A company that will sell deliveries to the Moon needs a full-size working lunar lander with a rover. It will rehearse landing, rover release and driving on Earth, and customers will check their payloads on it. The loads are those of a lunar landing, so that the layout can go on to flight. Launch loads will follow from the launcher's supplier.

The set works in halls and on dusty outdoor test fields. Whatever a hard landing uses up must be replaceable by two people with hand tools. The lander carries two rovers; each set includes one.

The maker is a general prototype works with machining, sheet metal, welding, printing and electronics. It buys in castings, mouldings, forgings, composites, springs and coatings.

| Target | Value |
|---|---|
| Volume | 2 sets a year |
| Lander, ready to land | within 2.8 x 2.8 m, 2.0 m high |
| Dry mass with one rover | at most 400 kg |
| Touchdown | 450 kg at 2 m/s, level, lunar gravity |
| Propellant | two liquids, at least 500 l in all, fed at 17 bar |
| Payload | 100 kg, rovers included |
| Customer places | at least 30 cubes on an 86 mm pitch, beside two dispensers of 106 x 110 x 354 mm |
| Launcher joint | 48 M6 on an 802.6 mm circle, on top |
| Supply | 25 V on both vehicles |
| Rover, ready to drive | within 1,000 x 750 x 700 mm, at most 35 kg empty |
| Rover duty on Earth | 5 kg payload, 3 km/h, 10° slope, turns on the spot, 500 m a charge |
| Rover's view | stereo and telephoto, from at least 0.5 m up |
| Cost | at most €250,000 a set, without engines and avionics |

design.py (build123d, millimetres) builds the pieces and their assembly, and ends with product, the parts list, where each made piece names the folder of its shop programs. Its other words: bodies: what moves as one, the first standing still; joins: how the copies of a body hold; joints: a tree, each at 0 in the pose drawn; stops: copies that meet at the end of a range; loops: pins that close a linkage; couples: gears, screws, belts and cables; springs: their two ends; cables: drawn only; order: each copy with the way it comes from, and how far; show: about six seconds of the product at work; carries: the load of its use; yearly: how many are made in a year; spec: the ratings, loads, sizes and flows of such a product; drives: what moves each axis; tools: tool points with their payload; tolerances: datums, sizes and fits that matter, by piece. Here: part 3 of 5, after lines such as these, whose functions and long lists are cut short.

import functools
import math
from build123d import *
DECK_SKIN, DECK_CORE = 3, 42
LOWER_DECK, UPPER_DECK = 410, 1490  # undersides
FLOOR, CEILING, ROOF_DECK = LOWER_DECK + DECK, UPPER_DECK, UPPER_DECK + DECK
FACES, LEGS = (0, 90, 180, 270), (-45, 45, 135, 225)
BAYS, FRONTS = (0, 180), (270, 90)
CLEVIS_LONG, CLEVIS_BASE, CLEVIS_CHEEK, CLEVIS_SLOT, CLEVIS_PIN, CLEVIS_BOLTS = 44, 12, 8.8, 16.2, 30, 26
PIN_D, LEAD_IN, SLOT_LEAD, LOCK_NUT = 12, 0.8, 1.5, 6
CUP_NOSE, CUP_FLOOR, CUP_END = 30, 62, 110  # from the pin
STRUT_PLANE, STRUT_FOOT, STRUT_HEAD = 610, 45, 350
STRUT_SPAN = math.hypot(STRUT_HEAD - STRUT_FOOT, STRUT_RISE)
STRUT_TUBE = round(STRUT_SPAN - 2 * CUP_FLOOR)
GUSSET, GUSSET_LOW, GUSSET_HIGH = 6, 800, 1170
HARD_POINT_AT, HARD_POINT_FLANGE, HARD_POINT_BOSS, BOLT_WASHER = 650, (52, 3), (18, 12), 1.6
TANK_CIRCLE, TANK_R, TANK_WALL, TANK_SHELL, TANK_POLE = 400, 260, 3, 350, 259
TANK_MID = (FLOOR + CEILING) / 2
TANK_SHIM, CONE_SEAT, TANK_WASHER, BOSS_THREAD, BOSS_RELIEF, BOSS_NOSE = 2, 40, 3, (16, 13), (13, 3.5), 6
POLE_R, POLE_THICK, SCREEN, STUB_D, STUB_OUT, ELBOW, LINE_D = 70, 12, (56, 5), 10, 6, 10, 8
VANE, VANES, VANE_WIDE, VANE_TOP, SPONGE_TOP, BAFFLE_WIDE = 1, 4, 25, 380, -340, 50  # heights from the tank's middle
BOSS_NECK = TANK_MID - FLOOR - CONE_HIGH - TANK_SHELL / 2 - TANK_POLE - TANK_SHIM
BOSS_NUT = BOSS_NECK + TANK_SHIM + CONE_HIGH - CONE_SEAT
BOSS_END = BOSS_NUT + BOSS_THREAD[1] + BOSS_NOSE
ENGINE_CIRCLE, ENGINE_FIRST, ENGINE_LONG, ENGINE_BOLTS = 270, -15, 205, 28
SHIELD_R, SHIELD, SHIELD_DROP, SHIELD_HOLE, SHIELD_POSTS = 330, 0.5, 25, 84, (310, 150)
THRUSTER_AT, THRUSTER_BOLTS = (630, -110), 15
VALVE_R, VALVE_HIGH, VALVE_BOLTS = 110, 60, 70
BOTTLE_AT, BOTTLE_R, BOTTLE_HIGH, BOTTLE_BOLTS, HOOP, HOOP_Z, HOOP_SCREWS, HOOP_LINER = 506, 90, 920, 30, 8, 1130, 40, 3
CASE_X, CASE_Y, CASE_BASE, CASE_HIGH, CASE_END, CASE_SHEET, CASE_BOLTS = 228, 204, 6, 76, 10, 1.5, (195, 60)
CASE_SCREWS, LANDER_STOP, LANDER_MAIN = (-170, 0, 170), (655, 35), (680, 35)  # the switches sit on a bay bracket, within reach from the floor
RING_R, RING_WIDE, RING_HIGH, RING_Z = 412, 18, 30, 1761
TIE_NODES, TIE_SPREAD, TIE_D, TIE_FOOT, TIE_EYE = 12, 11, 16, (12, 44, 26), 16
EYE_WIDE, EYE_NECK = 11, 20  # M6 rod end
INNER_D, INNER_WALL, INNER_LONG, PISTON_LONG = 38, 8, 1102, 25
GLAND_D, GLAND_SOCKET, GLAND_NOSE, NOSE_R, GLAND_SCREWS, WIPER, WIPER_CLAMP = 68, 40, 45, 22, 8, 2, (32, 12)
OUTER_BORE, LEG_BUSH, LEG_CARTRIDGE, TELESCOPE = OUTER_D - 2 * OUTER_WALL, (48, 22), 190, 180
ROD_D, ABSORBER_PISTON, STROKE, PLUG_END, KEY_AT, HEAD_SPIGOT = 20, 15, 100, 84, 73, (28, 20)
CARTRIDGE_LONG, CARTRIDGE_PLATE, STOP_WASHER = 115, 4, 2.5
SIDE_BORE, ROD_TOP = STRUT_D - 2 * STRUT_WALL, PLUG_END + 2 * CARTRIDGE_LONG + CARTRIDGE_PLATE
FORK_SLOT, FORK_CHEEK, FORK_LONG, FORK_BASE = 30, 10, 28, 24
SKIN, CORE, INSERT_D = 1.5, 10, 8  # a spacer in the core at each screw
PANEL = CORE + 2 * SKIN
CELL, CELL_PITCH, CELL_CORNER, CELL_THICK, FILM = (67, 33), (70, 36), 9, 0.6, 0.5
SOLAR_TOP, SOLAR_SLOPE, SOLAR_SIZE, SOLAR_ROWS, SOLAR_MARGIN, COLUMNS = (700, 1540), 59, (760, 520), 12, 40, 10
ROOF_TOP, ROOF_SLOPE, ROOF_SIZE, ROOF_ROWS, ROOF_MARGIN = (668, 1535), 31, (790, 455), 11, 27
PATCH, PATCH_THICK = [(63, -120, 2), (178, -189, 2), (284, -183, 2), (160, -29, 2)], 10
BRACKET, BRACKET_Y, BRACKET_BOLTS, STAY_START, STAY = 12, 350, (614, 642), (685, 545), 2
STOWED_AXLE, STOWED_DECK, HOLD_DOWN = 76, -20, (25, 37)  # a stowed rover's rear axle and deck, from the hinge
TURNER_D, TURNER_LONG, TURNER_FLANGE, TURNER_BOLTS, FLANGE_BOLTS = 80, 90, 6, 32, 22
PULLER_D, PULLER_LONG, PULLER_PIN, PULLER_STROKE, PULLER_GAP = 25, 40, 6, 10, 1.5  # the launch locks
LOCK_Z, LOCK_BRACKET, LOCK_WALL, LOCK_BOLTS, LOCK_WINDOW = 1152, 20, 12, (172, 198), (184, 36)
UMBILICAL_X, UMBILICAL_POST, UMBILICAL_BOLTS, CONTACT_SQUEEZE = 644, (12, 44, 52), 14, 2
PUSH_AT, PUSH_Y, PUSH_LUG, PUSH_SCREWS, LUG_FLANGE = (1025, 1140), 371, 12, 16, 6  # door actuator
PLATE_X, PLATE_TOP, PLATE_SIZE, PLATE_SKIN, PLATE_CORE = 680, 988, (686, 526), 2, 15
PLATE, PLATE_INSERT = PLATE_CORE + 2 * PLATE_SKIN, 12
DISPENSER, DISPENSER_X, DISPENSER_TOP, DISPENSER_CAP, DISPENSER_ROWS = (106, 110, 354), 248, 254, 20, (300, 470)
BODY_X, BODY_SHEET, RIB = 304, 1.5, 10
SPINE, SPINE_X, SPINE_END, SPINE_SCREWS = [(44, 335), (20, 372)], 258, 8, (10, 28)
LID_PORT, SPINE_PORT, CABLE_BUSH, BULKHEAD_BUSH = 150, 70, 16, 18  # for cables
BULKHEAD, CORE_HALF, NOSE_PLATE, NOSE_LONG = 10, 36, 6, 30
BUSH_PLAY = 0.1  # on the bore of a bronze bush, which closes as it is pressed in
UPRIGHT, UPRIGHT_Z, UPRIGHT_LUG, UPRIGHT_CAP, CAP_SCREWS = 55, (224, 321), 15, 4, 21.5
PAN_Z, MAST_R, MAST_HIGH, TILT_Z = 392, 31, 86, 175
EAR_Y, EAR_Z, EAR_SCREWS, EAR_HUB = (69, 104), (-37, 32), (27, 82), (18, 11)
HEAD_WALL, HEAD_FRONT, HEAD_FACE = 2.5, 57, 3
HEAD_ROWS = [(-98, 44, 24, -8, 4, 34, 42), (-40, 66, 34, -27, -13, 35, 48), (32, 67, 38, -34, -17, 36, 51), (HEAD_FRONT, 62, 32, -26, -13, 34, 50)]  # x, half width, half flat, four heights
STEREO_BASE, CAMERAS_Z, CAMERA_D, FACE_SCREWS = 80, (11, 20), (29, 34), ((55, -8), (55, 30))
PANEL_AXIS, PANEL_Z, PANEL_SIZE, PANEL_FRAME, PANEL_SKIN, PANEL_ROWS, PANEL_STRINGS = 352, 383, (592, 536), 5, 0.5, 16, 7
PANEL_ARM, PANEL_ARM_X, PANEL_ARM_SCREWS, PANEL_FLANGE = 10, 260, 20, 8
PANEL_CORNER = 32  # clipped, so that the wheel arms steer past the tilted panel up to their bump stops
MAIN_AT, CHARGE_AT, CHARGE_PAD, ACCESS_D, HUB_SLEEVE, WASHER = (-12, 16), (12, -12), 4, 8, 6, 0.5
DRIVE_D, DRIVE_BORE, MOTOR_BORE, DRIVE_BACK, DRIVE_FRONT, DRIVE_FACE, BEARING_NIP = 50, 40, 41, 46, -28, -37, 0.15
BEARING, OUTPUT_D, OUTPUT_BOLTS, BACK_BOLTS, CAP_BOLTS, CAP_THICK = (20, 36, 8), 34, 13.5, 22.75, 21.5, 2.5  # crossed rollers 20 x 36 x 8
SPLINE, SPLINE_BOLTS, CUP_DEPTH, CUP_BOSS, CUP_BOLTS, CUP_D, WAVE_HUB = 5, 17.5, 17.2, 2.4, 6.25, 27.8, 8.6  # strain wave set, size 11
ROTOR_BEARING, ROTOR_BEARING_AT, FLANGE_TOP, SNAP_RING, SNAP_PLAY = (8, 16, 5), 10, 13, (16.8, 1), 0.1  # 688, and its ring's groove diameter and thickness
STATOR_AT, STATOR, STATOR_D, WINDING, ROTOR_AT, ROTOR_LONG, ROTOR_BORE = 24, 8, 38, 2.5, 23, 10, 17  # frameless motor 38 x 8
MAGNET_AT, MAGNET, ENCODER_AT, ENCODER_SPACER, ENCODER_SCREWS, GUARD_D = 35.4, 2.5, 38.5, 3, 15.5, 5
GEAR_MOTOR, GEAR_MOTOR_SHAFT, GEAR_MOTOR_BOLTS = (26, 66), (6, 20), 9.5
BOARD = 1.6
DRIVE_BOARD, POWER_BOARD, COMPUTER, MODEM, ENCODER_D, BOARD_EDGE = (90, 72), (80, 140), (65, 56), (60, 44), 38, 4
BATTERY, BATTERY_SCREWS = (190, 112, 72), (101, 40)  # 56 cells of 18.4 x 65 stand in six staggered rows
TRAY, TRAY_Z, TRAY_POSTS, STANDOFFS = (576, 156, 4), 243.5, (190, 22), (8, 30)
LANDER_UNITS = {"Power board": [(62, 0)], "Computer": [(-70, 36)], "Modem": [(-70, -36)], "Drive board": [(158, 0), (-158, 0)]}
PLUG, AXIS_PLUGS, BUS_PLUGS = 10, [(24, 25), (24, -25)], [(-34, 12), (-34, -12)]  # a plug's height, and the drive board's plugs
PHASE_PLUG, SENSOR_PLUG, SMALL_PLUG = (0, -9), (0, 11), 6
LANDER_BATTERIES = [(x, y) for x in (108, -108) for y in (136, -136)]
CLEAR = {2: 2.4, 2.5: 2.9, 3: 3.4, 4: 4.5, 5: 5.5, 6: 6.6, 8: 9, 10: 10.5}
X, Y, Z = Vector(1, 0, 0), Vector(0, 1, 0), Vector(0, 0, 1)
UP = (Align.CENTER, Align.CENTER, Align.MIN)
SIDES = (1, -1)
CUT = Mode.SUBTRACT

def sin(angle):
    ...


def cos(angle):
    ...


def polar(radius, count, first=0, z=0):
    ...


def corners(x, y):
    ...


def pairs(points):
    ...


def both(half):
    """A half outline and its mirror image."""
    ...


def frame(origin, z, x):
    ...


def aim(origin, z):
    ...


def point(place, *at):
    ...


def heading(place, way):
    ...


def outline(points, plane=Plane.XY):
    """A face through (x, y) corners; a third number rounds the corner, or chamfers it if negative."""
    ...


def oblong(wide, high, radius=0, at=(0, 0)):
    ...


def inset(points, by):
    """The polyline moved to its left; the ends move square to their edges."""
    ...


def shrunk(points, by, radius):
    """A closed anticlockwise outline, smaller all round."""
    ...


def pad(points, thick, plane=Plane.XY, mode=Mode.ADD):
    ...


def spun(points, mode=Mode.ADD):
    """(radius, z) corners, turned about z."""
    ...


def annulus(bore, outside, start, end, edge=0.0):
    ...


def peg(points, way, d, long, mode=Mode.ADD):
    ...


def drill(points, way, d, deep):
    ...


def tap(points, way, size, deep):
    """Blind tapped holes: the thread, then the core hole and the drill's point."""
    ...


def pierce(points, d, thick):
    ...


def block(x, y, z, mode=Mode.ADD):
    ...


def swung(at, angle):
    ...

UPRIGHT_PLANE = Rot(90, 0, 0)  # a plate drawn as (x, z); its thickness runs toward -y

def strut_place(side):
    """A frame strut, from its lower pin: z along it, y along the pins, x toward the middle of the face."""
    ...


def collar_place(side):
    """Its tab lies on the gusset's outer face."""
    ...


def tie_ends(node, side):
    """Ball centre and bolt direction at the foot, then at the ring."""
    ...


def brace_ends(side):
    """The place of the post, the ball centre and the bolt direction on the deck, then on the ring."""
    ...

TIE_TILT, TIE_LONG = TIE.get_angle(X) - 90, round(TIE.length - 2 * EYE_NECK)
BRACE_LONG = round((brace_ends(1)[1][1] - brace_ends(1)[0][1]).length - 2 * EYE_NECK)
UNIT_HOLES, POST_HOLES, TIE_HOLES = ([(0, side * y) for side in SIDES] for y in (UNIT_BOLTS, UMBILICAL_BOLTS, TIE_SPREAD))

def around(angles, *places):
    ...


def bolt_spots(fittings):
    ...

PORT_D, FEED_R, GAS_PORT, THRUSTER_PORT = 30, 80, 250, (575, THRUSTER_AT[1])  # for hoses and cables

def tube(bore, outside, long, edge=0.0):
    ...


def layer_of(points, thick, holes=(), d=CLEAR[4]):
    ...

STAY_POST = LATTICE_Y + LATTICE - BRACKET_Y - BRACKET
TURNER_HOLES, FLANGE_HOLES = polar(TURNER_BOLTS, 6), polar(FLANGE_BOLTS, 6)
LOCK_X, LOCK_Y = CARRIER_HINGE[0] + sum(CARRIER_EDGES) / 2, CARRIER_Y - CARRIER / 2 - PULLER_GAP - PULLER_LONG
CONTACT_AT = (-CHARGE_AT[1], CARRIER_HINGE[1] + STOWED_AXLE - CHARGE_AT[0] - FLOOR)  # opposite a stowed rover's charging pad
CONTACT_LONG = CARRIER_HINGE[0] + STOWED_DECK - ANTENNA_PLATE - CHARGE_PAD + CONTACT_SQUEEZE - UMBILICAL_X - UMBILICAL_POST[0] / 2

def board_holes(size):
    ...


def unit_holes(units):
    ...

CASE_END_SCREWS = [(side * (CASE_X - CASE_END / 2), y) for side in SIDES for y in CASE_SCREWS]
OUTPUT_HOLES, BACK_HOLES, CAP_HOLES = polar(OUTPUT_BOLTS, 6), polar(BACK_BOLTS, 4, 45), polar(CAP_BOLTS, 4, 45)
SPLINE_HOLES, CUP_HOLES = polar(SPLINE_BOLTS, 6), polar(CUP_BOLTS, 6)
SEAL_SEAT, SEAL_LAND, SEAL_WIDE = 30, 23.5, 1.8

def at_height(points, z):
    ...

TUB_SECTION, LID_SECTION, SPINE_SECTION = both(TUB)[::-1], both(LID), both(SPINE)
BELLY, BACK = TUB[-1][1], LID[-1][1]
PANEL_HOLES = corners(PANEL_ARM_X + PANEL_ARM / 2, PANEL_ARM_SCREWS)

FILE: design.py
def make_spine_end():
    inner = inset(SPINE_SECTION, BODY_SHEET)
    with BuildPart() as end:
        pad(both([(inner[0][0] - 0.3, BACK), (inner[1][0] - 0.4, inner[1][1], 2)]), SPINE_END)
        pierce([(0, PANEL_AXIS)], 8, SPINE_END)
        pierce(pairs([(GEAR_MOTOR_BOLTS, PANEL_AXIS)]), CLEAR[3], SPINE_END)
        tap([(y, BACK, SPINE_END / 2) for y, in pairs([SPINE_SCREWS[1:]])], Y, 3, 7.5)
        tap([(y, inner[1][1], SPINE_END / 2) for y, in pairs([SPINE_SCREWS[:1]])], -Y, 3, 7.5)
    return end.part


def make_panel_bush():
    return tube(GEAR_MOTOR_SHAFT[0] + BUSH_PLAY, 8.04, SPINE_END + 1.8, 0.2)


def make_panel_arm():
    rise = PANEL_Z - PANEL_AXIS
    with BuildPart() as arm:
        pad(both([(12, -11, 8), (12, rise - PANEL_FLANGE, 3), (27, rise - PANEL_FLANGE, 2), (27, rise)]), PANEL_ARM)
        pierce([(0, 0)], GEAR_MOTOR_SHAFT[0] + 0.02, PANEL_ARM)
        drill([(0, 0, PANEL_ARM / 2)], X, 4, 12)  # set screw on the shaft's flat
        drill([(side * PANEL_ARM_SCREWS, rise, PANEL_ARM / 2) for side in SIDES], -Y, CLEAR[3], PANEL_FLANGE)
    return arm.part


def make_panel_frame():
    with BuildPart() as lattice:
        pad(oblong(*PANEL_SIZE, -PANEL_CORNER), PANEL_FRAME)
        bays = [(x, y) for x in (-204, -102, 0, 102, 204) for y in (-208, -104, 0, 104, 208)]
        extrude([outline(oblong(96, 98, 8, at)) for at in bays] + [outline(oblong(28, 184, 8, at)) for at in corners(273, 148)], amount=PANEL_FRAME, dir=Z, mode=CUT)
        pierce(PANEL_HOLES, 3, PANEL_FRAME)
    return lattice.part


def make_panel_skin():
    return layer_of(oblong(*PANEL_SIZE, -PANEL_CORNER), PANEL_SKIN, [(0, 0)], 6)


def make_panel_film():
    """Insulates the cells from the skin."""
    return layer_of(oblong(PANEL_ROWS * CELL_PITCH[1] + 6, PANEL_STRINGS * (CELL_PITCH[0] + 2) + 4, -4), FILM, [(0, 0)], 6)


# ================================================================== rover: mast and head
EAR_FOOT = TILT_Z + EAR_Z[0]
EAR_HOLES = corners(*EAR_SCREWS)


def make_mast():
    """The origin is on the pan drive's output face."""
    column = lambda wide, z, corner: outline(oblong(wide, wide, corner), Plane.XY.offset(z))
    with BuildPart() as mast:
        loft([column(2 * MAST_R, -1, 26), column(2 * MAST_R - 4, MAST_HIGH, 17)], ruled=True)
        for side in SIDES:
            for strut, half in (([(24, MAST_HIGH - 11), (78, EAR_FOOT - 5), (70, EAR_FOOT - 2), (22, MAST_HIGH - 1)], 22), ([(26, 34), (100, EAR_FOOT - 5), (91, EAR_FOOT - 3), (26, 50)], 17)):
                pad([(side * y, z) for y, z in strut], 2 * half, Plane.YZ.offset(-half))
            pad(oblong(68, 32, 5, (0, side * 85)), 6, Plane.XY.offset(EAR_FOOT - 6))
        drill([(0, 0, 6)], Z, 48, MAST_HIGH + 6)
        drill([(0, 0, -1)], Z, OUTPUT_D + 0.2, 1)
        pierce([(0, 0)], 8, 6)
        pierce(OUTPUT_HOLES, HUB_SLEEVE + 0.2, HUB_SLEEVE)
        drill(at_height(EAR_HOLES, EAR_FOOT), -Z, 3.2, 6)
    return mast.part


def ear(side):
    """The origin is on the tilt axis."""
    low, high = EAR_Z
    rows = ((EAR_Y[0], [(-38, low), (40, low), (46, high - 2), (-42, high + 4)]), (EAR_Y[0] + 20, [(-38, low), (34, low), (38, high - 8), (-42, high + 3)]), (EAR_Y[1], [(-36, low + 3), (12, low + 3), (16, high - 2), (-40, high - 2)]))
    loft([outline(points, Plane.XZ.offset(-side * y)) for y, points in rows], ruled=True)
    drill([(x, side * EAR_SCREWS[1], low) for x in (EAR_SCREWS[0], -EAR_SCREWS[0])], Z, 2.3, 9)


def make_left_ear():
    with BuildPart() as left:
        ear(1)
        drill([(0, EAR_Y[0], 0)], Y, 10.1, 14)
    return left.part


def make_right_ear():
    with BuildPart() as right:
        ear(-1)
        drill([(0, -EAR_Y[0], 0)], -Y, EAR_HUB[0] + 0.2, EAR_HUB[1] + 0.5)
        drill([(0, -EAR_Y[0] - EAR_HUB[1] / 2, 0)], -Z, 4.5, -EAR_Z[0])  # for the hub's set screw
    return right.part


def make_ear_hub():
    with BuildPart() as hub:
        annulus(GEAR_MOTOR_SHAFT[0] + 0.02, EAR_HUB[0], 0, EAR_HUB[1], 0.3)
        drill([(0, 0, EAR_HUB[1] / 2)], X, 4, EAR_HUB[0])
    return hub.part


HEAD_SIDE, MOTOR_SEAT, HEAD_RIVETS = 67, 60, ((-36, 60, 36.3), (14, 60, 37.7))
CAMERAS = [(STEREO_BASE / 2, CAMERAS_Z[0]), (-STEREO_BASE / 2, CAMERAS_Z[0]), (0, CAMERAS_Z[1])]
CAMERA_LONG, HEAD_PORT = (36, 36, 42), (-25, 0, -40)


def head_section(row):
    _, wide, flat, bottom, low, high, top = row
    return both([(flat, bottom), (wide, low), (wide, high), (flat - 6, top)])


def make_head_shell():
    with BuildPart() as head:
        loft([outline(head_section(row), Plane.YZ.offset(row[0])) for row in HEAD_ROWS], ruled=True)
        loft([outline(shrunk(head_section(row), HEAD_WALL, 0), Plane.YZ.offset(row[0] + HEAD_WALL * (row is HEAD_ROWS[0]))) for row in HEAD_ROWS], ruled=True, mode=CUT)
        peg([(0, -MOTOR_SEAT, 0)], -Y, 29, HEAD_SIDE - MOTOR_SEAT)
        peg([(0, HEAD_SIDE - 12, 0)], Y, 20, 13)
        peg([(HEAD_FRONT, y, z) for y, z in pairs(FACE_SCREWS)], -X, 11.5, 10)
        drill([(HEAD_FRONT, y, z) for y, z in pairs(FACE_SCREWS)], -X, 2.3, 10)
        drill([(0, 0, 0)], Y, 8.05, HEAD_SIDE + 2)
        drill([(0, 0, 0)], -Y, 8, HEAD_SIDE + 2)
        drill([(side * GEAR_MOTOR_BOLTS, 0, 0) for side in SIDES], -Y, CLEAR[3], HEAD_SIDE + 2)
        drill([HEAD_PORT], Z, 9, 20)
        drill([(x, side * y, z) for x, y, z in HEAD_RIVETS for side in SIDES], Z, 3.5, 5)
    return head.part


def make_head_face():
    with BuildPart() as face:
        pad([(*p, 2) for p in head_section(HEAD_ROWS[-1])], HEAD_FACE)
        pierce(CAMERAS[:2], CAMERA_D[0] + 0.2, HEAD_FACE)
        pierce(CAMERAS[2:], CAMERA_D[1] + 0.2, HEAD_FACE)
        pierce(pairs(FACE_SCREWS), CLEAR[3], HEAD_FACE)
    return face.part


def board(size):
    return layer_of(oblong(*size, 2), BOARD, board_holes(size), 3.2)


def make_drive_board():
    return board(DRIVE_BOARD)


def make_power_board():
    return board(POWER_BOARD)


# ================================================================== standard parts and bought units
CAP_HEAD = {2: (3.8, 1.5), 2.5: (4.5, 2), 3: (5.5, 2.5), 4: (7, 3), 5: (8.5, 4), 6: (10, 5), 8: (13, 6), 10: (16, 8)}  # ISO 4762: head, key
SHOULDER_HEAD = {8: (13, 5.5, 4, 6, 11), 12: (18, 9, 6, 10, 16)}  # ISO 7379: head, height, key, thread, its length


def socket(key, top, deep):
    pad(polar(key / math.sqrt(3), 6), deep, Plane.XY.offset(top - deep), CUT)


def make_screw(name):
    """From its name, such as "Screw M6x20"; the origin is under the head, or on top of a flat one, the shank points to -z, but a dowel to +z."""
    kind, _, size = name.rpartition(" ")
    d, long = map(float, size.lstrip("M").split("x"))
    shank = [(0, -long), (d / 2, -long, -0.12 * d)]
    with BuildPart() as screw:
        if kind == "Screw":
            spun([*shank, (d / 2, 0), (CAP_HEAD[d][0] / 2, 0), (CAP_HEAD[d][0] / 2, d, -0.1 * d), (0, d)])
            socket(CAP_HEAD[d][1], d, 0.55 * d)
        elif kind == "Button screw":
            spun([*shank, (d / 2, 0), (0.95 * d, 0), (0.95 * d, 0.1 * d), (0.75 * d, 0.35 * d), (0.4 * d, 0.55 * d), (0, 0.55 * d)])
            socket(0.62 * d, 0.55 * d, 0.35 * d)
        elif kind == "Flat screw":
            spun([*shank, (d / 2, -0.62 * d), (1.12 * d, 0), (0, 0)])
            socket(0.62 * d, 0, 0.4 * d)
        elif kind == "Set screw":
            spun([*shank, (d / 2, 0), (0, 0)])
            socket(d / 2, 0, 0.55 * d)
        elif kind == "Tapping screw":
            spun([(0, -long), (0.1 * d, -long), (d / 2, 0.8 * d - long), (d / 2, 0), (0.95 * d, 0), (0.95 * d, 0.83 * d, -0.33 * d), (0, 0.83 * d)])
        elif kind == "Dowel":
            spun([(0, 0), (d / 2, 0, -0.1 * d), (d / 2, long, -0.1 * d), (0, long)])
        else:
            head, high, key, thread, tip = SHOULDER_HEAD[d]
            spun([(0, -long - tip), (thread / 2, -long - tip, -0.8), (thread / 2, -long), (d / 2 - 0.02, -long), (d / 2 - 0.02, 0), (head / 2, 0), (head / 2, high, -0.6), (0, high)])
            socket(key, high, 0.6 * high)
    return screw.part


def thin_nut(size, flats):
    with BuildPart() as nut:
        pad(polar(flats / math.sqrt(3), 6), size / 2)
        pierce([(0, 0)], size, size / 2)
    return nut.part


def make_lock_nut():
    return thin_nut(12, 18)


def make_pin_nut():
    return thin_nut(10, 16)


def make_tank_nut():
    return thin_nut(BOSS_THREAD[0], 24)


def make_tank_washer():
    return tube(17, 30, TANK_WASHER)


def make_bolt_washer():
    return tube(6.4, 12, BOLT_WASHER)


def make_hub_washer():
    return tube(3.2, 7, WASHER)


def make_hub_sleeve():
    return tube(3.2, HUB_SLEEVE, HUB_SLEEVE)


def make_stop_washer():
    return tube(13, 24, STOP_WASHER)


def eye(head, thick, stud, long):
    """A rod end's body: the bolt lies along y, the stud along z."""
    peg([(0, -thick / 2, 0)], Y, head, thick)
    spun([(0, head / 2 - 3), (thick / 2 - 0.3, head / 2 - 3), (stud / 2, head / 2 + 2), (stud / 2, long, -0.1 * stud), (0, long)])


def make_rod_end():  # eye and ball as one piece, as are the small ones
    with BuildPart() as end:
        eye(32, 12, 12, 54)
        peg([(0, -8, 0)], Y, 16, 16)
        drill([(0, -8, 0)], Y, PIN_D, 16)
    return end.part

def small_rod_end(tilt):
    bolt = Vector(0, cos(tilt), -sin(tilt))
    with BuildPart() as end:
        eye(17, 6, 6, 32)
        pad(polar(5.5, 6), 4, Plane.XY.offset(EYE_NECK - 5))  # lock nut
        peg([bolt * -EYE_WIDE / 2], bolt, 9, EYE_WIDE)
        drill([bolt * -EYE_WIDE], bolt, 6.04, 2 * EYE_WIDE)
    return end.part


def make_tie_end():
    return small_rod_end(TIE_TILT)


def make_brace_end():
    return small_rod_end(0)


def make_foot_eye():
    with BuildPart() as end:
        eye(33, 9, 12, 58)
        Sphere(11.15, mode=CUT)
    return end.part


def make_foot_ball():
    with BuildPart() as ball:
        Sphere(11.1, rotation=(90, 0, 0))
        peg([(0, -FORK_SLOT / 2, 0)], Y, 13.5, FORK_SLOT)
        drill([(0, -FORK_SLOT / 2, 0)], Y, 10.04, FORK_SLOT)
    return ball.part


def make_crush_cartridge():
    return tube(ROD_D + 1, SIDE_BORE - 1, CARTRIDGE_LONG)


def make_leg_cartridge():
    with BuildPart() as cartridge:
        Cylinder(OUTER_BORE / 2 - 0.5, LEG_CARTRIDGE, align=UP)
    return cartridge.part


def make_leg_wiper():
    """Stretched over the gland's nose."""
    low, lip = WIPER_CLAMP[0] - 3, INNER_D / 2 + 0.05
    with BuildPart() as wiper:
        spun([(NOSE_R - 0.04, low), (NOSE_R + WIPER, low), (NOSE_R + WIPER, GLAND_NOSE + 3, 1.5), (lip, GLAND_NOSE + 3), (lip, GLAND_NOSE), (NOSE_R - 0.04, GLAND_NOSE)])
    return wiper.part


def make_wiper_clamp():
    bore, wide = NOSE_R + WIPER - 0.02, WIPER_CLAMP[1]
    with BuildPart() as clamp:
        Cylinder(bore + 1.5, wide, align=UP)
        Box(5, 2 * bore + 22, wide, align=UP)
        for x, d, long in ((-9, 4, 18), (-5.5, 7, 11)):  # the two screws, with their heads and nuts
            peg([(x, side * (bore + 6.5), wide / 2) for side in SIDES], X, d, long)
        pierce([(0, 0)], 2 * bore, wide)
    return clamp.part


def make_tank_screen():
    d, high = SCREEN
    with BuildPart() as screen:
        spun([(d / 2 - 4, 0), (d / 2, 0), (d / 2, high, -0.5), (0, high), (0, high - 0.5), (d / 2 - 4, high - 0.5)])
    return screen.part


def make_weld_elbow():
    with BuildPart() as elbow:
        Box(STUB_D, STUB_D, STUB_D)
        peg([(0, 0, 0)], Z, STUB_D, ELBOW)
        peg([(0, 0, 0)], X, LINE_D, ELBOW)
        drill([(0, 0, -3)], Z, STUB_D - 2, ELBOW + 3)
        drill([(0, 0, 0)], X, LINE_D - 2, ELBOW)
    return elbow.part


def make_main_engine():
    """Flange, valves, chamber and bell; z points down."""
    with BuildPart() as engine:
        spun([(0, 0), (38, 0), (38, 13), (24, 13), (24, 44, 4), (15, 50), (15, 84, 10), (7, 102, 6), (22, 122, 40), (36, 165, 150), (41, ENGINE_LONG), (39.5, ENGINE_LONG), (34.5, 165, 150), (20.5, 123, 40), (4, 102), (0, 102)])
        pierce(pairs([(ENGINE_BOLTS, 0)]), 6, 13)
    return engine.part


def make_thruster_pair():
    with BuildPart() as pair:
        pad(oblong(36, 56, 5), 13)
        for side in SIDES:
            bell = outline([(0, 0), (7, 0), (7, 16), (3, 21), (9, 30), (13, 44), (12, 44), (0, 22)], Plane.XZ)
            add(Solid.revolve(bell, 360, Axis.Z).moved(aim((2, side * 5, 9), (0.8, side * 0.55, 0.6))))
        pierce([(0, side * THRUSTER_BOLTS) for side in SIDES], 6, 13)
    return pair.part


def make_valve_module():
    with BuildPart() as module:
        spun([(44, 0), (VALVE_R, 0), (VALVE_R, 26, -3), (0, 26), (0, 16), (44, 16)])
        peg(polar(72, 8, 22.5, 26), Z, 34, VALVE_HIGH - 26)
        drill([(side * VALVE_BOLTS, 0, 0) for side in SIDES], Z, 6, 14)
    return module.part


def make_helium_bottle():
    with BuildPart() as bottle:
        spun([(0, 0), (40, 0), (40, 14), (18, 14), (18, 26), (BOTTLE_R, 32, 65), (BOTTLE_R, BOTTLE_HIGH - 24, 65), (12, BOTTLE_HIGH - 18), (12, BOTTLE_HIGH), (0, BOTTLE_HIGH)])
        pierce(pairs([(BOTTLE_BOLTS, 0)]), 6, 14)
    return bottle.part


def instrument(wide, long, high, lenses=()):
    """A box on two bolts, with its plug over a port in the deck; lenses are (y, diameter, length)."""
    with BuildPart() as unit:
        pad(oblong(wide, long, 5), high)
        for y, d, hood in lenses:
            peg([(0, y, high)], Z, d, hood)
            drill([(0, y, high + 2)], Z, d - 3, hood)
        drill(at_height(UNIT_HOLES, 0), Z, 6, 14)
    return unit.part


def make_transponder():
    return instrument(100, 160, 50)


def make_earth_antenna():
    return instrument(120, 120, 18)


def make_star_tracker():
    return instrument(50, 76, 45, [(0, 46, 50)])


def make_altimeter():
    return instrument(50, 90, 36, [(22, 34, 10), (-22, 34, 10)])


def make_landing_camera():
    return instrument(40, 76, 24, [(0, 30, 18)])


def cell_string(rows, columns=1):
    """Cells with two cropped corners, joined by their tabs; they run down y from the origin, and two columns are in series."""
    # Flat ribbons on the film join a panel's strings to its lead; they are left out
    (wide, high), xs = CELL, [(k - (columns - 1) / 2) * CELL_PITCH[0] for k in range(columns)]
    end = -rows * CELL_PITCH[1] if columns > 1 else (0.5 - rows) * CELL_PITCH[1]
    with BuildPart() as string:
        cell = [(wide / 2, high / 2), (-wide / 2, high / 2), (-wide / 2, -high / 2, -CELL_CORNER), (wide / 2, -high / 2, -CELL_CORNER)]
        extrude([outline(cell, Plane((x, -(row + 0.5) * CELL_PITCH[1], 0))) for x in xs for row in range(rows)], amount=CELL_THICK, dir=Z)
        for x in xs:
            block((x - 1, x + 1), (end, -CELL_PITCH[1] / 2), (0, CELL_THICK))
        block((xs[0] - 1, xs[-1] + 1), (end - 1, end), (0, CELL_THICK))
    return string.part


def make_solar_string():
    return cell_string(SOLAR_ROWS, 2)


def make_roof_string():
    return cell_string(ROOF_ROWS, 2)


def make_rover_string():
    return cell_string(PANEL_ROWS)


def make_patch_antenna():
    return layer_of(PATCH, PATCH_THICK)


def make_payload_socket():
    with BuildPart() as socket_:
        block((-7, 7), (-16, 16), (0, 3))
        for side in SIDES:
            block((-7, 7), (side * 9.5 - 6.5, side * 9.5 + 6.5), (3, 16))
            block((-5, 5), (side * 9.5 - 4.5, side * 9.5 + 4.5), (8, 16), CUT)
    return socket_.part


def make_dispenser_body():
    """z stands off the payload plate; y runs up from the middle of the top."""
    wide, deep, long = DISPENSER
    with BuildPart() as body:
        block((-wide / 2, wide / 2), (DISPENSER_CAP / 2 - long, -DISPENSER_CAP), (0, deep))
        block((-wide / 2 + 3, wide / 2 - 3), (DISPENSER_CAP / 2 - long, -DISPENSER_CAP), (9, deep - 3), CUT)
        block((0, 42), (14 - long, 76 - long), (deep, deep + 24))  # release mechanism
        rows = [-DISPENSER_CAP - 14 - 31 * k for k in range(10)]
        peg([(x, y, deep) for x in (6 - wide / 2, wide / 2 - 5) for y in rows], Z, 5, 1)
        for side in SIDES:
            peg([(side * wide / 2, y, z) for z in (7, deep - 7) for y in rows], X * side, 5, 1)
            pad(oblong(58, 20, 1, (-165, 62)), 1.5, Plane.YZ.offset(side * (wide / 2 - 0.75) - 0.75), CUT)
        for window in (oblong(60, 18, 1, (8, -66)), oblong(18, 58, 1, (-8, -128))):
            pad(window, 1.5, Plane.XY.offset(deep - 1.5), CUT)
        drill([(side * 15, DISPENSER_TOP - down, 0) for side in SIDES for down in DISPENSER_ROWS], Z, 4, 8)
    return body.part


def make_dispenser_ends():
    """The black base on top and the door below, joined by the rails inside."""
    wide, deep, long = DISPENSER
    with BuildPart() as ends:
        block((-wide / 2, wide / 2), (-DISPENSER_CAP, 0), (0, deep))
        block((-wide / 2, wide / 2), (-long, DISPENSER_CAP / 2 - long), (0, deep))
        block((-wide / 2, -wide / 2 + 24), (-long, 26 - long), (deep, deep + 12))  # hinge
        block((-wide / 2, -wide / 2 + 24), (-long, 8 - long), (deep - 1, deep + 1))
        rows = (5 - DISPENSER_CAP, -5)
        peg([(x, y, deep) for x in (6 - wide / 2, wide / 2 - 5) for y in rows], Z, 5, 1)
        for side in SIDES:
            peg([(side * wide / 2, y, z) for z in (7, deep - 7) for y in rows], X * side, 5, 1)
        for x in (4 - wide / 2, wide / 2 - 12):
            block((x, x + 8), (-long, 0), (10, 18))
    return ends.part


PUSH_SPAN, PUSH_CASE, PUSH_ROD = math.dist(STAY_START, PUSH_AT), 480, 530


def make_door_actuator_case():
    with BuildPart() as case:
        spun([(0, 7), (7, 7), (7, 40), (12, 46), (12, PUSH_CASE, -1), (7.05, PUSH_CASE), (7.05, PUSH_SPAN - PUSH_ROD), (0, PUSH_SPAN - PUSH_ROD)])
        peg([(0, BRACKET_Y + BRACKET + 0.2 - PUSH_Y, 0)], Y, 20, STAY_POST - 0.4)
        drill([(0, -STAY_POST, 0)], Y, 12, 2 * STAY_POST)
    return case.part


def make_door_actuator_rod():
    with BuildPart() as rod:
        peg([(0, 0, -5)], -Z, 14, PUSH_ROD - 5)
        peg([(0, -7.9, 0)], Y, 18, 15.8)
        drill([(0, -8, 0)], Y, 8.02, 16)
    return rod.part


def make_carrier_actuator_case():
    """z runs from its back to its output flange."""
    with BuildPart() as case:
        spun([(0, 0), (TURNER_D / 2, 0, -1), (TURNER_D / 2, TURNER_LONG, -2), (30.1, TURNER_LONG), (30.1, TURNER_LONG - 10), (0, TURNER_LONG - 10)])
        drill(TURNER_HOLES, Z, 5, 12)
    return case.part


def make_carrier_actuator_flange():
    with BuildPart() as flange:
        spun([(0, TURNER_LONG - 9.9), (30, TURNER_LONG - 9.9), (30, TURNER_LONG + TURNER_FLANGE, -0.5), (0, TURNER_LONG + TURNER_FLANGE)])
        drill(at_height(FLANGE_HOLES, TURNER_LONG + TURNER_FLANGE), -Z, 6, 10)
    return flange.part


def make_release_unit():
    """Its tip seats on an upright's cap; a key turns the stud into the cap from behind, and the unit lets go of it."""
    d, long = HOLD_DOWN
    with BuildPart() as unit:
        spun([(0, -10), (3, -10, -0.6), (3, 0), (d / 2, 0, -1), (d / 2, long, -4), (2, long), (2, long + UPRIGHT_CAP, -0.4), (0, long + UPRIGHT_CAP)])
        drill([(0, 0, -10)], Z, 3.2, 20)
        socket(2.5, 13, 3)
        for side in SIDES:
            pad(oblong(4, d, at=(side * 13, 0)), 12, mode=CUT)  # spanner flats
    return unit.part


def make_pin_puller_case():
    with BuildPart() as case:
        spun([(0, 0), (PULLER_D / 2, 0, -1), (PULLER_D / 2, PULLER_LONG, -2), (0, PULLER_LONG)])
        drill([(0, 0, 0)], Z, 6, 12)
        drill([(0, 0, PULLER_LONG)], -Z, PULLER_PIN + 0.06, 25)
    return case.part


def make_pin_puller_pin():
    with BuildPart() as pin:
        start = PULLER_LONG - 25 + PULLER_STROKE
        spun([(0, start), (PULLER_PIN / 2, start), (PULLER_PIN / 2, PULLER_LONG + PULLER_STROKE - 0.5, -1), (0, PULLER_LONG + PULLER_STROKE - 0.5)])
    return pin.part


def make_spring_contact():  # drawn free, and in one piece with its plunger
    with BuildPart() as contact:
        spun([(0, -16), (3.4, -16), (3.4, -12), (4, -12), (4, 0), (6, 0), (6, CONTACT_LONG - 8, -1), (4, CONTACT_LONG - 8), (4, CONTACT_LONG, -0.5), (0, CONTACT_LONG)])
    return contact.part


def make_charging_pad():
    with BuildPart() as contact:
        spun([(0, -8), (4, -8, -0.6), (4, 0), (7, 0), (7, CHARGE_PAD, -1), (0, CHARGE_PAD)])
    return contact.part


def flatted_shaft(d, start, end, flat, long):
    spun([(0, start), (d / 2, start), (d / 2, end, -0.4), (0, end)])
    block((d / 2 - flat, d), (-d, d), (end - long, end), CUT)


def make_gear_motor_case():
    (d, long), shaft = GEAR_MOTOR, GEAR_MOTOR_SHAFT[0]
    with BuildPart() as case:
        spun([(0, -long), (d / 2 - 2, -long, -1), (d / 2 - 2, -32), (d / 2, -32), (d / 2, 0, -0.5), (shaft / 2 + 0.03, 0), (shaft / 2 + 0.03, -10), (0, -10)])
        drill(polar(GEAR_MOTOR_BOLTS, 2, 90), -Z, 3, 6)
    return case.part


def make_gear_motor_shaft():
    with BuildPart() as shaft:
        flatted_shaft(GEAR_MOTOR_SHAFT[0], -9.9, GEAR_MOTOR_SHAFT[1], 0.5, 12)
    return shaft.part


def make_output_bearing_outer():
    return tube(29, BEARING[1], BEARING[2], 0.3)


def make_output_bearing_inner():
    return tube(BEARING[0], 28.9, BEARING[2], 0.3)


def make_rotor_bearing_outer():
    return tube(10.7, ROTOR_BEARING[1], ROTOR_BEARING[2], 0.2)


def make_rotor_bearing_inner():
    return tube(ROTOR_BEARING[0], 10.6, ROTOR_BEARING[2], 0.2)


def make_snap_ring():
    d, thick = SNAP_RING
    with BuildPart() as ring:
        annulus(d - 2.6, d, 0, thick)
        block((0, d), (-2, 2), (0, thick), CUT)
    return ring.part


def make_lip_seal():
    """As fitted; free, the lip is half a millimetre narrower than its land."""
    rim, lip = SEAL_SEAT / 2 + 0.04, SEAL_LAND / 2 - 0.02
    with BuildPart() as seal:
        spun([(rim, 0), (rim, SEAL_WIDE), (14.55, SEAL_WIDE), (13.5, 0.8), (lip, 1.5), (lip, 0.8), (13, 0)])
    return seal.part


def make_circular_spline():
    with BuildPart() as ring:
        annulus(CUP_D + 0.2, DRIVE_BORE, 0, SPLINE, 0.3)
        pierce(SPLINE_HOLES, CLEAR[2.5], SPLINE)
    return ring.part


def make_flexspline():
    low, r = -CUP_DEPTH, CUP_D / 2
    with BuildPart() as cup_:
        spun([(3.5, low), (r, low, -1.3), (r, SPLINE), (r - 0.5, SPLINE), (r - 0.5, low + 0.5, -1), (8.75, low + 0.5), (8.75, low + CUP_BOSS), (3.5, low + CUP_BOSS)])
        drill(at_height(CUP_HOLES, low), Z, CLEAR[2.5], CUP_BOSS)
    return cup_.part


def make_wave_generator():
    r = CUP_D / 2 - 0.6
    with BuildPart() as plug:
        spun([(3.5, 0), (r, 0, -0.3), (r, SPLINE - 0.3), (12.2, SPLINE - 0.3), (12.2, 3), (10.6, 3), (10.6, SPLINE - 0.3), (6.25, SPLINE - 0.3), (6.25, WAVE_HUB), (3.5, WAVE_HUB)])
    return plug.part


def make_motor_stator():
    with BuildPart() as stator:
        spun([(12.75, 0), (14, 0), (14, -WINDING, -1), (17.5, -WINDING, -1), (17.5, 0), (STATOR_D / 2, 0), (STATOR_D / 2, STATOR), (17.5, STATOR), (17.5, STATOR + WINDING, -1), (14, STATOR + WINDING, -1), (14, STATOR), (12.75, STATOR)])
        with Locations((0, 0, STATOR / 2)), PolarLocations(12.75, 12):
            Box(2, 1.2, STATOR, mode=CUT)
    return stator.part


def make_motor_rotor():
    return tube(ROTOR_BORE, 24.7, ROTOR_LONG, 0.3)


def make_output_magnet():
    return tube(GUARD_D + 0.06, 10, MAGNET)


def camera(d, long):
    """The lens barrel's shoulder is at z = 0."""
    with BuildPart() as unit:
        spun([(0, -long), (d / 2 + 2, -long, -1), (d / 2 + 2, 0), (d / 2, 0), (d / 2, HEAD_FACE), (d / 2 - 1.5, HEAD_FACE), (d / 2 - 4, -3), (d / 4, -1.5, 20), (0, -1)])
    return unit.part


def make_stereo_camera():
    return camera(CAMERA_D[0], CAMERA_LONG[0])


def make_telephoto_camera():
    return camera(CAMERA_D[1], CAMERA_LONG[2])


def make_rod_antenna():
    with BuildPart() as antenna:
        spun([(0, -8), (3, -8), (3, 0), (5, 0), (5, 12), (3, 14), (3, 38), (5.5, 42), (5, 150, 3), (0, 150)])
    return antenna.part


def make_stop_switch():
    with BuildPart() as switch:
        spun([(0, -20), (3.4, -20), (3.4, -8), (4, -8), (4, 0), (6, 0), (6, 5), (3, 5), (3, 10), (5.5, 10), (5.5, 16, 2), (0, 16)])
    return switch.part


def make_main_switch():
    with BuildPart() as switch:
        spun([(0, -20), (3.4, -20), (3.4, -8), (4, -8), (4, 0), (6, 0), (6, 5, -1), (0, 5)])
        block((-2.5, 2.5), (-0.6, 0.6), (2, 5), CUT)
    return switch.part


def make_battery():
    with BuildPart() as pack:
        pad(oblong(*BATTERY[:2], 8), BATTERY[2])
        pad(oblong(2 * BATTERY_SCREWS[0] + 12, 2 * BATTERY_SCREWS[1] + 14, 3), 4)
        pierce(corners(*BATTERY_SCREWS), CLEAR[4], 4)
    return pack.part


def module(size):
    with BuildPart() as unit:
        add(board(size))
        pad(oblong(size[0] - 18, size[1] - 6, 1), PLUG, Plane.XY.offset(BOARD))
    return unit.part


def make_computer():
    return module(COMPUTER)


def make_modem():
    return module(MODEM)


def standoff(long):
    with BuildPart() as post:
        pad(polar(5.5 / math.sqrt(3), 6), long)
        peg([(0, 0, 0)], -Z, 3, 6)
        drill([(0, 0, long)], -Z, 3, 6)
    return post.part


def cable_bush(d, long):
    radius = d / 2
    with BuildPart() as bush:
        spun([(radius - 1.2, -long), (radius - 0.05, -long, -0.4), (radius - 0.05, 0), (radius + 2, 0), (radius + 2, 1), (radius - 1.2, 1, -0.5)])
    return bush.part


def make_cable_bush():
    return cable_bush(CABLE_BUSH, 2.5)


def make_bulkhead_bush():
    return cable_bush(BULKHEAD_BUSH, BULKHEAD)


def make_panel_lead_bush():
    return cable_bush(6, PANEL_SKIN + FILM)


def make_blind_grommet():
    neck, rim = ACCESS_D / 2, ACCESS_D / 2 + 1.5
    with BuildPart() as grommet:
        spun([(2.5, -1.5), (rim, -1.5, 1), (rim, 0), (neck, 0), (neck, BODY_SHEET), (rim, BODY_SHEET), (rim, BODY_SHEET + 1.5, 1), (0, BODY_SHEET + 1.5), (0, BODY_SHEET + 1), (2.5, BODY_SHEET + 1)])
    return grommet.part


# Silicone, poured round the cables, shuts the back of each drive against dust
def make_groove_potting():
    with BuildPart() as potting:
        block((-4, 4), (0, 6), (0, 8))
        pierce([(0, 2.5)], 3.4, 8)
    return potting.part


def make_upright_potting():
    with BuildPart() as potting:
        spun([(0, -2), (4.45, -2), (4.45, 0), (6, 0), (5, 1.5), (0, 1.5)])
        pad(oblong(7.6, 3.4, 1.6), 4, Plane.XY.offset(-2), CUT)
    return potting.part


def make_pan_potting():
    with BuildPart() as potting:
        Cylinder(15.95, 2.5, align=UP)
        pierce([(0, 0)], GUARD_D - 1, 2.5)
        pierce([PHASE_PLUG], 3.4, 2.5)
    return potting.part


def make_lead_sleeve():
    with BuildPart() as sleeve:
        spun([(1.7, -1), (4, -1), (4, 0), (2.15, 0), (2.15, PANEL), (1.7, PANEL)])
    return sleeve.part


def make_tapped_insert():
    return tube(4, INSERT_D, CORE)


def make_panel_insert():
    return tube(4.3, INSERT_D, CORE)


def make_plate_insert():
    return tube(6.4, PLATE_INSERT, PLATE_CORE)


def make_board_spacer():
    return tube(2.2, 4, ENCODER_SPACER)


def make_short_standoff():
    return standoff(STANDOFFS[0])


def make_tall_standoff():
    return standoff(STANDOFFS[1])


TRAY_POST = TRAY_Z - BELLY - BODY_SHEET


def tapped_post(size, flats, long):
    with BuildPart() as post:
        pad(polar(flats / math.sqrt(3), 6), long)
        pierce([(0, 0)], size, long)
    return post.part


def make_tray_post():
    return tapped_post(4, 7, TRAY_POST)


def make_shield_post():
    return tapped_post(6, 10, SHIELD_DROP)


# ================================================================== putting it together
PLACES, BODIES, ORDER = {}, {"lander": []}, []
JOINS, JOINTS, LOOPS, STOPS, COUPLES, SPRINGS, DRIVES = [], [], [], [], [], [], []
HERE = Location()


def rounded(vector):
    return [round(v, 4) for v in vector]


def copy_of(piece, place, body):
    PLACES.setdefault(piece, []).append(place)
    name = f"{piece}-{len(PLACES[piece])}"
    BODIES.setdefault(body, []).append(name)
    return name


class Bench:
    """A sub-assembly in a frame of its own: it names the copies and notes how each comes in."""

    def __init__(self, name, place=HERE, body="lander"):
        self.name, self.place, self.body, self.steps = name, place, body, []

    def step(self, names, way, travel):
        self.steps.append({"put": names, "from": rounded(Vector(way).normalized()), "travel": travel})

    def put(self, piece, places=HERE, way=Z, travel=60, on=None, by="glue", body=None):
        """way is in the piece's own frame; on is what it is joined to. Gives the copy's name, or a list for a list of places."""
        names, last = [], None
        for place in places if isinstance(places, list) else [places]:
            names.append(copy_of(piece, self.place * place, body or self.body))
            toward = heading(self.place * place, way)
            if last is not None and (toward - last).length < 1e-6:
                self.steps[-1]["put"].append(names[-1])
            else:
                self.step(names[-1:], toward, travel)
            last = toward
        JOINS.extend([name, other, by] for name in names for other in ([on] if isinstance(on, str) else on or []))
        return names if isinstance(places, list) else names[0]

    def unit(self, parts, place, way=Z, travel=60):
        """The parts of one bought unit, as (piece, body), in one step."""
        names = [copy_of(piece, self.place * place, body) for piece, body in parts]
        self.step(names, heading(self.place * place, way), travel)
        return names

    def screws(self, name, spots, out, base=HERE, body=None):
        """spots are under the heads; out is the way the heads look. Screws in metal are set with thread locker."""
        long = float(name.rpartition("x")[2])
        return self.put(name, [base * aim(spot, out) for spot in spots], travel=long + (18 if "Shoulder" in name else 3), body=body)

    def bolts(self, name, spots, out, base=HERE):
        """M6 screws on washers; spots are under the washers."""
        self.put("Bolt washer", [base * aim(spot, out) for spot in spots], travel=10)
        self.screws(name, [Vector(*spot) + out * BOLT_WASHER for spot in spots], out, base)

    def pour(self, piece, place, on):
        name = self.put(piece, place, on=on)
        self.steps[-1] = {"put": [name], "in_place": "poured"}

    def take(self, other, way, travel):
        """Brings in a finished sub-assembly; way is in its frame."""
        ORDER.append({"group": other.name, "steps": other.steps})
        self.step(["@" + other.name], heading(other.place, way), travel)


def joint(name, kind, on, moves, place, axis, **more):
    JOINTS.append({"name": name, "type": kind, "on": on, "moves": moves, "at": rounded(place.position), "axis": rounded(heading(place, axis)), **more})
    return name


def loop(first, second, place, axis):
    LOOPS.append({"between": [first, second], "at": rounded(place.position), "axis": rounded(heading(place, axis))})


def lift(z):
    return Pos(0, 0, z)


def reversed_at(z):
    return Pos(0, 0, z) * Rot(0, 180, 0)


def sandwich(bench, back, core, face, spots, insert="Panel insert", skin=SKIN, thick=CORE, tapped=()):
    """Three bonded layers under the bench's z = 0; a spacer is potted in the core at each spot, and a tapped one at each of tapped."""
    under = bench.put(back, lift(-thick - 2 * skin))
    middle = bench.put(core, lift(-thick - skin), on=under)
    bench.put(insert, [Pos(x, y, -thick - skin) for x, y in spots], travel=20, on=middle)
    bench.put("Tapped insert", [Pos(x, y, -thick - skin) for x, y in tapped], travel=20, on=middle)
    return under, middle, bench.put(face, lift(-skin), on=middle)


def deck_bolts(bench, fittings, far_face, out):
    bench.screws("Screw M6x60", at_height(bolt_spots([f for f in fittings if f[0] not in SHALLOW]), far_face), out)
    bench.screws("Screw M6x55", at_height(bolt_spots([f for f in fittings if f[0] in SHALLOW]), far_face), out)


def bolt_to_deck(bench, fittings, far_face, out):
    """Sets the fittings on a deck, and bolts them from its far face."""
    for piece, places, _ in fittings:
        bench.put(piece, places)
    deck_bolts(bench, fittings, far_face, out)


def deck(bench, name, z, bolts):
    skin = bench.put(f"{name} deck skin", lift(z))
    core = bench.put(f"{name} deck core", lift(z + DECK_SKIN), on=skin)
    bench.put("Deck sleeve", [Pos(x, y, z + DECK_SKIN) for x, y in bolts], on=core)
    bench.put(f"{name} deck skin", lift(z + DECK_SKIN + DECK_CORE), on=core)


def clevis_pins(bench, places, body=None):
    for place in places:
        bench.screws("Shoulder screw 12x25", [(0, -CLEVIS_SLOT / 2 - CLEVIS_CHEEK, CLEVIS_PIN)], -Y, place, body)
        bench.put("Pin nut", place * frame((0, CLEVIS_SLOT / 2 + CLEVIS_CHEEK, CLEVIS_PIN), Y, X), travel=10, body=body)


def unit_place(at, z):
    """A board's x looks away from the middle."""
    return Pos(*at, z) * Rot(0, 0, 180 * (at[0] < 0))


def electronics(bench, units, batteries, z):
    """Batteries, boards and modules on a plate whose top is at z."""
    for x, y in batteries:
        bench.put("Battery", Pos(x, y, z), travel=80)
        bench.screws("Screw M4x8", [(x + a, y + b, z + 4) for a, b in corners(*BATTERY_SCREWS)], Z)
    bench.put("Short standoff", [Pos(x, y, z) for x, y in unit_holes(units)], travel=12)
    for name, spots in units.items():
        bench.put(name, [unit_place(at, z + STANDOFFS[0]) for at in spots])


def pin_puller(bench, name, place, way):
    """A launch lock with its joint; the pin looks along the place's z."""
    parts = bench.unit([("Pin puller case", "lander"), ("Pin puller pin", name)], place, way, 20)
    joint(name, "slide", "lander", name, bench.place * place * lift(PULLER_LONG), -Z, range=[0, PULLER_STROKE])
    DRIVES.append({"joint": name, "by": parts, "rated": 110, "peak": 110, "speed": 100})
    LOCKS[name] = {parts[1]: rounded(heading(bench.place * place, -Z * PULLER_STROKE))}


def carrier_name(number, side):
    return f"carrier {number} {'left' if side > 0 else 'right'}"


def door_locks(number):
    return {f"door {number} lock {k}": PULLER_STROKE for k in (1, 2)}


CARRIERS, LOCKS, SHALLOW = {}, {}, ("Brace post", "Tank cone", "Tie foot")
STOP_SEAT, MAIN_SEAT = (Rot(0, 0, BAYS[1]) * aim((x, -BRACKET_Y - BRACKET, FLOOR + z), -Y) for x, z in (LANDER_STOP, LANDER_MAIN))
CONTACT_SEAT = aim((UMBILICAL_X + UMBILICAL_POST[0] / 2, CONTACT_AT[0], FLOOR + CONTACT_AT[1]), X)
STUBS, LINE_OFF = {}, STUB_OUT + ELBOW


def line_ends(angle):
    """For a tank's outlet, then for its gas port: the elbow's place, and the first corner of its line."""
    turn, (x, y) = Rot(0, 0, angle), swung((TANK_CIRCLE, 0), angle)
    low, high = LOWER_DECK - LINE_OFF, ROOF_DECK + LINE_OFF
    ends = ((Vector(x, y, low), Z, point(turn, ENGINE_CIRCLE, 66, low)), (Vector(x, y, high), -Z, Vector(math.copysign(6, x), math.copysign(GAS_PORT, y), high)))
    return [(frame(at, way, to - at), to) for at, way, to in ends]


def build_tank(lander, angle):
    """Its cone and nut hold it to the lower deck; the upper boss is free to slide."""
    tank = Bench(f"tank {angle}", Rot(0, 0, angle) * Pos(TANK_CIRCLE, 0, TANK_MID))
    shell_, poles = tank.put("Tank shell", lift(-TANK_SHELL / 2)), {"lower": reversed_at(-TANK_SHELL / 2 - TANK_POLE), "upper": lift(TANK_SHELL / 2 + TANK_POLE)}
    cage = Bench(f"{tank.name} vanes", tank.place)
    baffle = cage.put("Slosh baffle", lift(-VANE / 2))
    cage.put("Tank vane", around(range(0, 360, 360 // VANES), Pos(0, VANE / 2, 0) * UPRIGHT_PLANE), X, 40, on=[baffle, shell_], by="weld")
    tank.take(cage, Z, 620)
    for end, pole in poles.items():
        head = Bench(f"{tank.name} {end} head", tank.place * pole)
        dome = head.put("Tank dome", lift(-TANK_POLE), on=shell_, by="weld")
        boss = head.put("Tank boss", HERE, -Z, 90, on=dome, by="weld")
        if end == "lower":
            head.put("Tank screen", reversed_at(-TANK_WALL - POLE_THICK), on=boss, by="weld")
        STUBS.setdefault(angle, []).append(head.put("Tank stub", lift(BOSS_END), on=boss, by="weld"))
        tank.take(head, Z, 280)
    tank.put("Tank shim", poles["lower"] * lift(BOSS_NECK), travel=130)
    tank.put("Tank cone", lift(FLOOR - TANK_MID), -Z, 130)
    tank.put("Tank washer", poles["lower"] * lift(BOSS_NUT), travel=110)
    tank.put("Tank nut", poles["lower"] * lift(BOSS_NUT + TANK_WASHER), travel=110)
    lander.take(tank, Z, 200)


def build_carrier_lock(lander, number, turn, side):
    lock, level = Bench(f"{carrier_name(number, side)} lock", turn), Pos(0, 0, LOCK_Z) * Rot(0 if side > 0 else 180, 0, 0)
    lock.put("Lock bracket", level * lift(-LOCK_BRACKET / 2))
    pin_puller(lock, lock.name, level * aim((LOCK_X, LOCK_Y, 0), Y), Z)
    lock.screws("Screw M6x20", [(LOCK_X, LOCK_Y - LOCK_WALL, 0)], -Y, level)
    lander.take(lock, X, 60)
    lander.screws("Screw M6x16", [(STRUT_PLANE - GUSSET / 2, side * y, LOCK_Z) for y in LOCK_BOLTS], -X, turn)


def build_frame_strut(lander, face, side):
    strut = Bench(f"frame strut {face} {side}", Rot(0, 0, face) * strut_place(side))
    start = (STRUT_SPAN - STRUT_TUBE) / 2
    tube_ = strut.put("Frame strut", lift(start))
    strut.put("Strut collar", strut_place(side).inverse() * collar_place(side), Z * side, 450, on=tube_)
    for cup_, pin in ((lift(start - CUP_FLOOR), HERE), (reversed_at(start + STRUT_TUBE + CUP_FLOOR), reversed_at(STRUT_SPAN))):
        strut.put("Strut cup", cup_, -Z, on=tube_)
        strut.put("Rod end", pin, -Z, 30)
    lander.take(strut, Z, 100)


def build_top(lander):
    """Ties, braces and the launcher ring."""
    ends = []
    for node in range(TIE_NODES):
        for side in SIDES:
            (foot, foot_bolt), (head, head_bolt) = tie_ends(node, side)
            tie = Bench(f"tie {node} {side}")
            tie.put("Ring tie", aim((foot + head) / 2, head - foot) * lift(-TIE_LONG / 2))
            for ball, other, bolt in ((foot, head, foot_bolt), (head, foot, head_bolt)):
                tie.put("Tie end", frame(ball, other - ball, bolt.cross(other - ball)), -Z, 16)
            lander.take(tie, foot_bolt, 30)
            lander.screws("Screw M6x20", [foot + foot_bolt * EYE_WIDE / 2], foot_bolt)
            ends.append((head, head_bolt))
    lander.put("Top ring", lift(RING_Z))
    for ball, bolt in ends:
        lander.screws("Screw M6x20", [ball + bolt * EYE_WIDE / 2], bolt)
    for face in FACES:
        for side in SIDES:
            turn, ((_, foot, foot_bolt), (post, head, head_bolt)) = Rot(0, 0, face), brace_ends(side)
            lander.put("Brace post", turn * post)
            lander.screws("Screw M6x25", [(0, 0, -RING_WIDE)], -Z, turn * post)
            brace = Bench(f"brace {face} {side}", turn)
            brace.put("Ring brace", aim((foot + head) / 2, head - foot) * lift(-BRACE_LONG / 2))
            for ball, other, bolt in ((foot, head, foot_bolt), (head, foot, head_bolt)):
                brace.put("Brace end", frame(ball, other - ball, bolt.cross(other - ball)), -Z, 16)
            lander.take(brace, foot_bolt + head_bolt, 30)
            for ball, bolt in ((foot, foot_bolt), (head, head_bolt)):
                lander.screws("Screw M6x20", [ball + bolt * EYE_WIDE / 2], bolt, turn)

def build_avionics(upper):
    case = Bench("avionics", lift(ROOF_DECK))
    case.put("Case base")
    case.put("Case end", [frame((side * (CASE_X - CASE_END), 0, CASE_BASE), X * side, Y * side) for side in SIDES], Y)
    case.screws("Flat screw M4x12", at_height(CASE_END_SCREWS, 0), -Z)
    electronics(case, LANDER_UNITS, LANDER_BATTERIES, CASE_BASE)
    case.screws("Screw M3x6", at_height(unit_holes(LANDER_UNITS), CASE_BASE + STANDOFFS[0] + BOARD), Z)
    case.put("Case cover", lift(CASE_BASE), travel=90)
    case.screws("Button screw M4x8", at_height(CASE_END_SCREWS, CASE_BASE + CASE_HIGH + CASE_SHEET), Z)
    upper.take(case, Z, 60)
    upper.screws("Screw M6x55", at_height(corners(*CASE_BOLTS), CEILING), -Z)
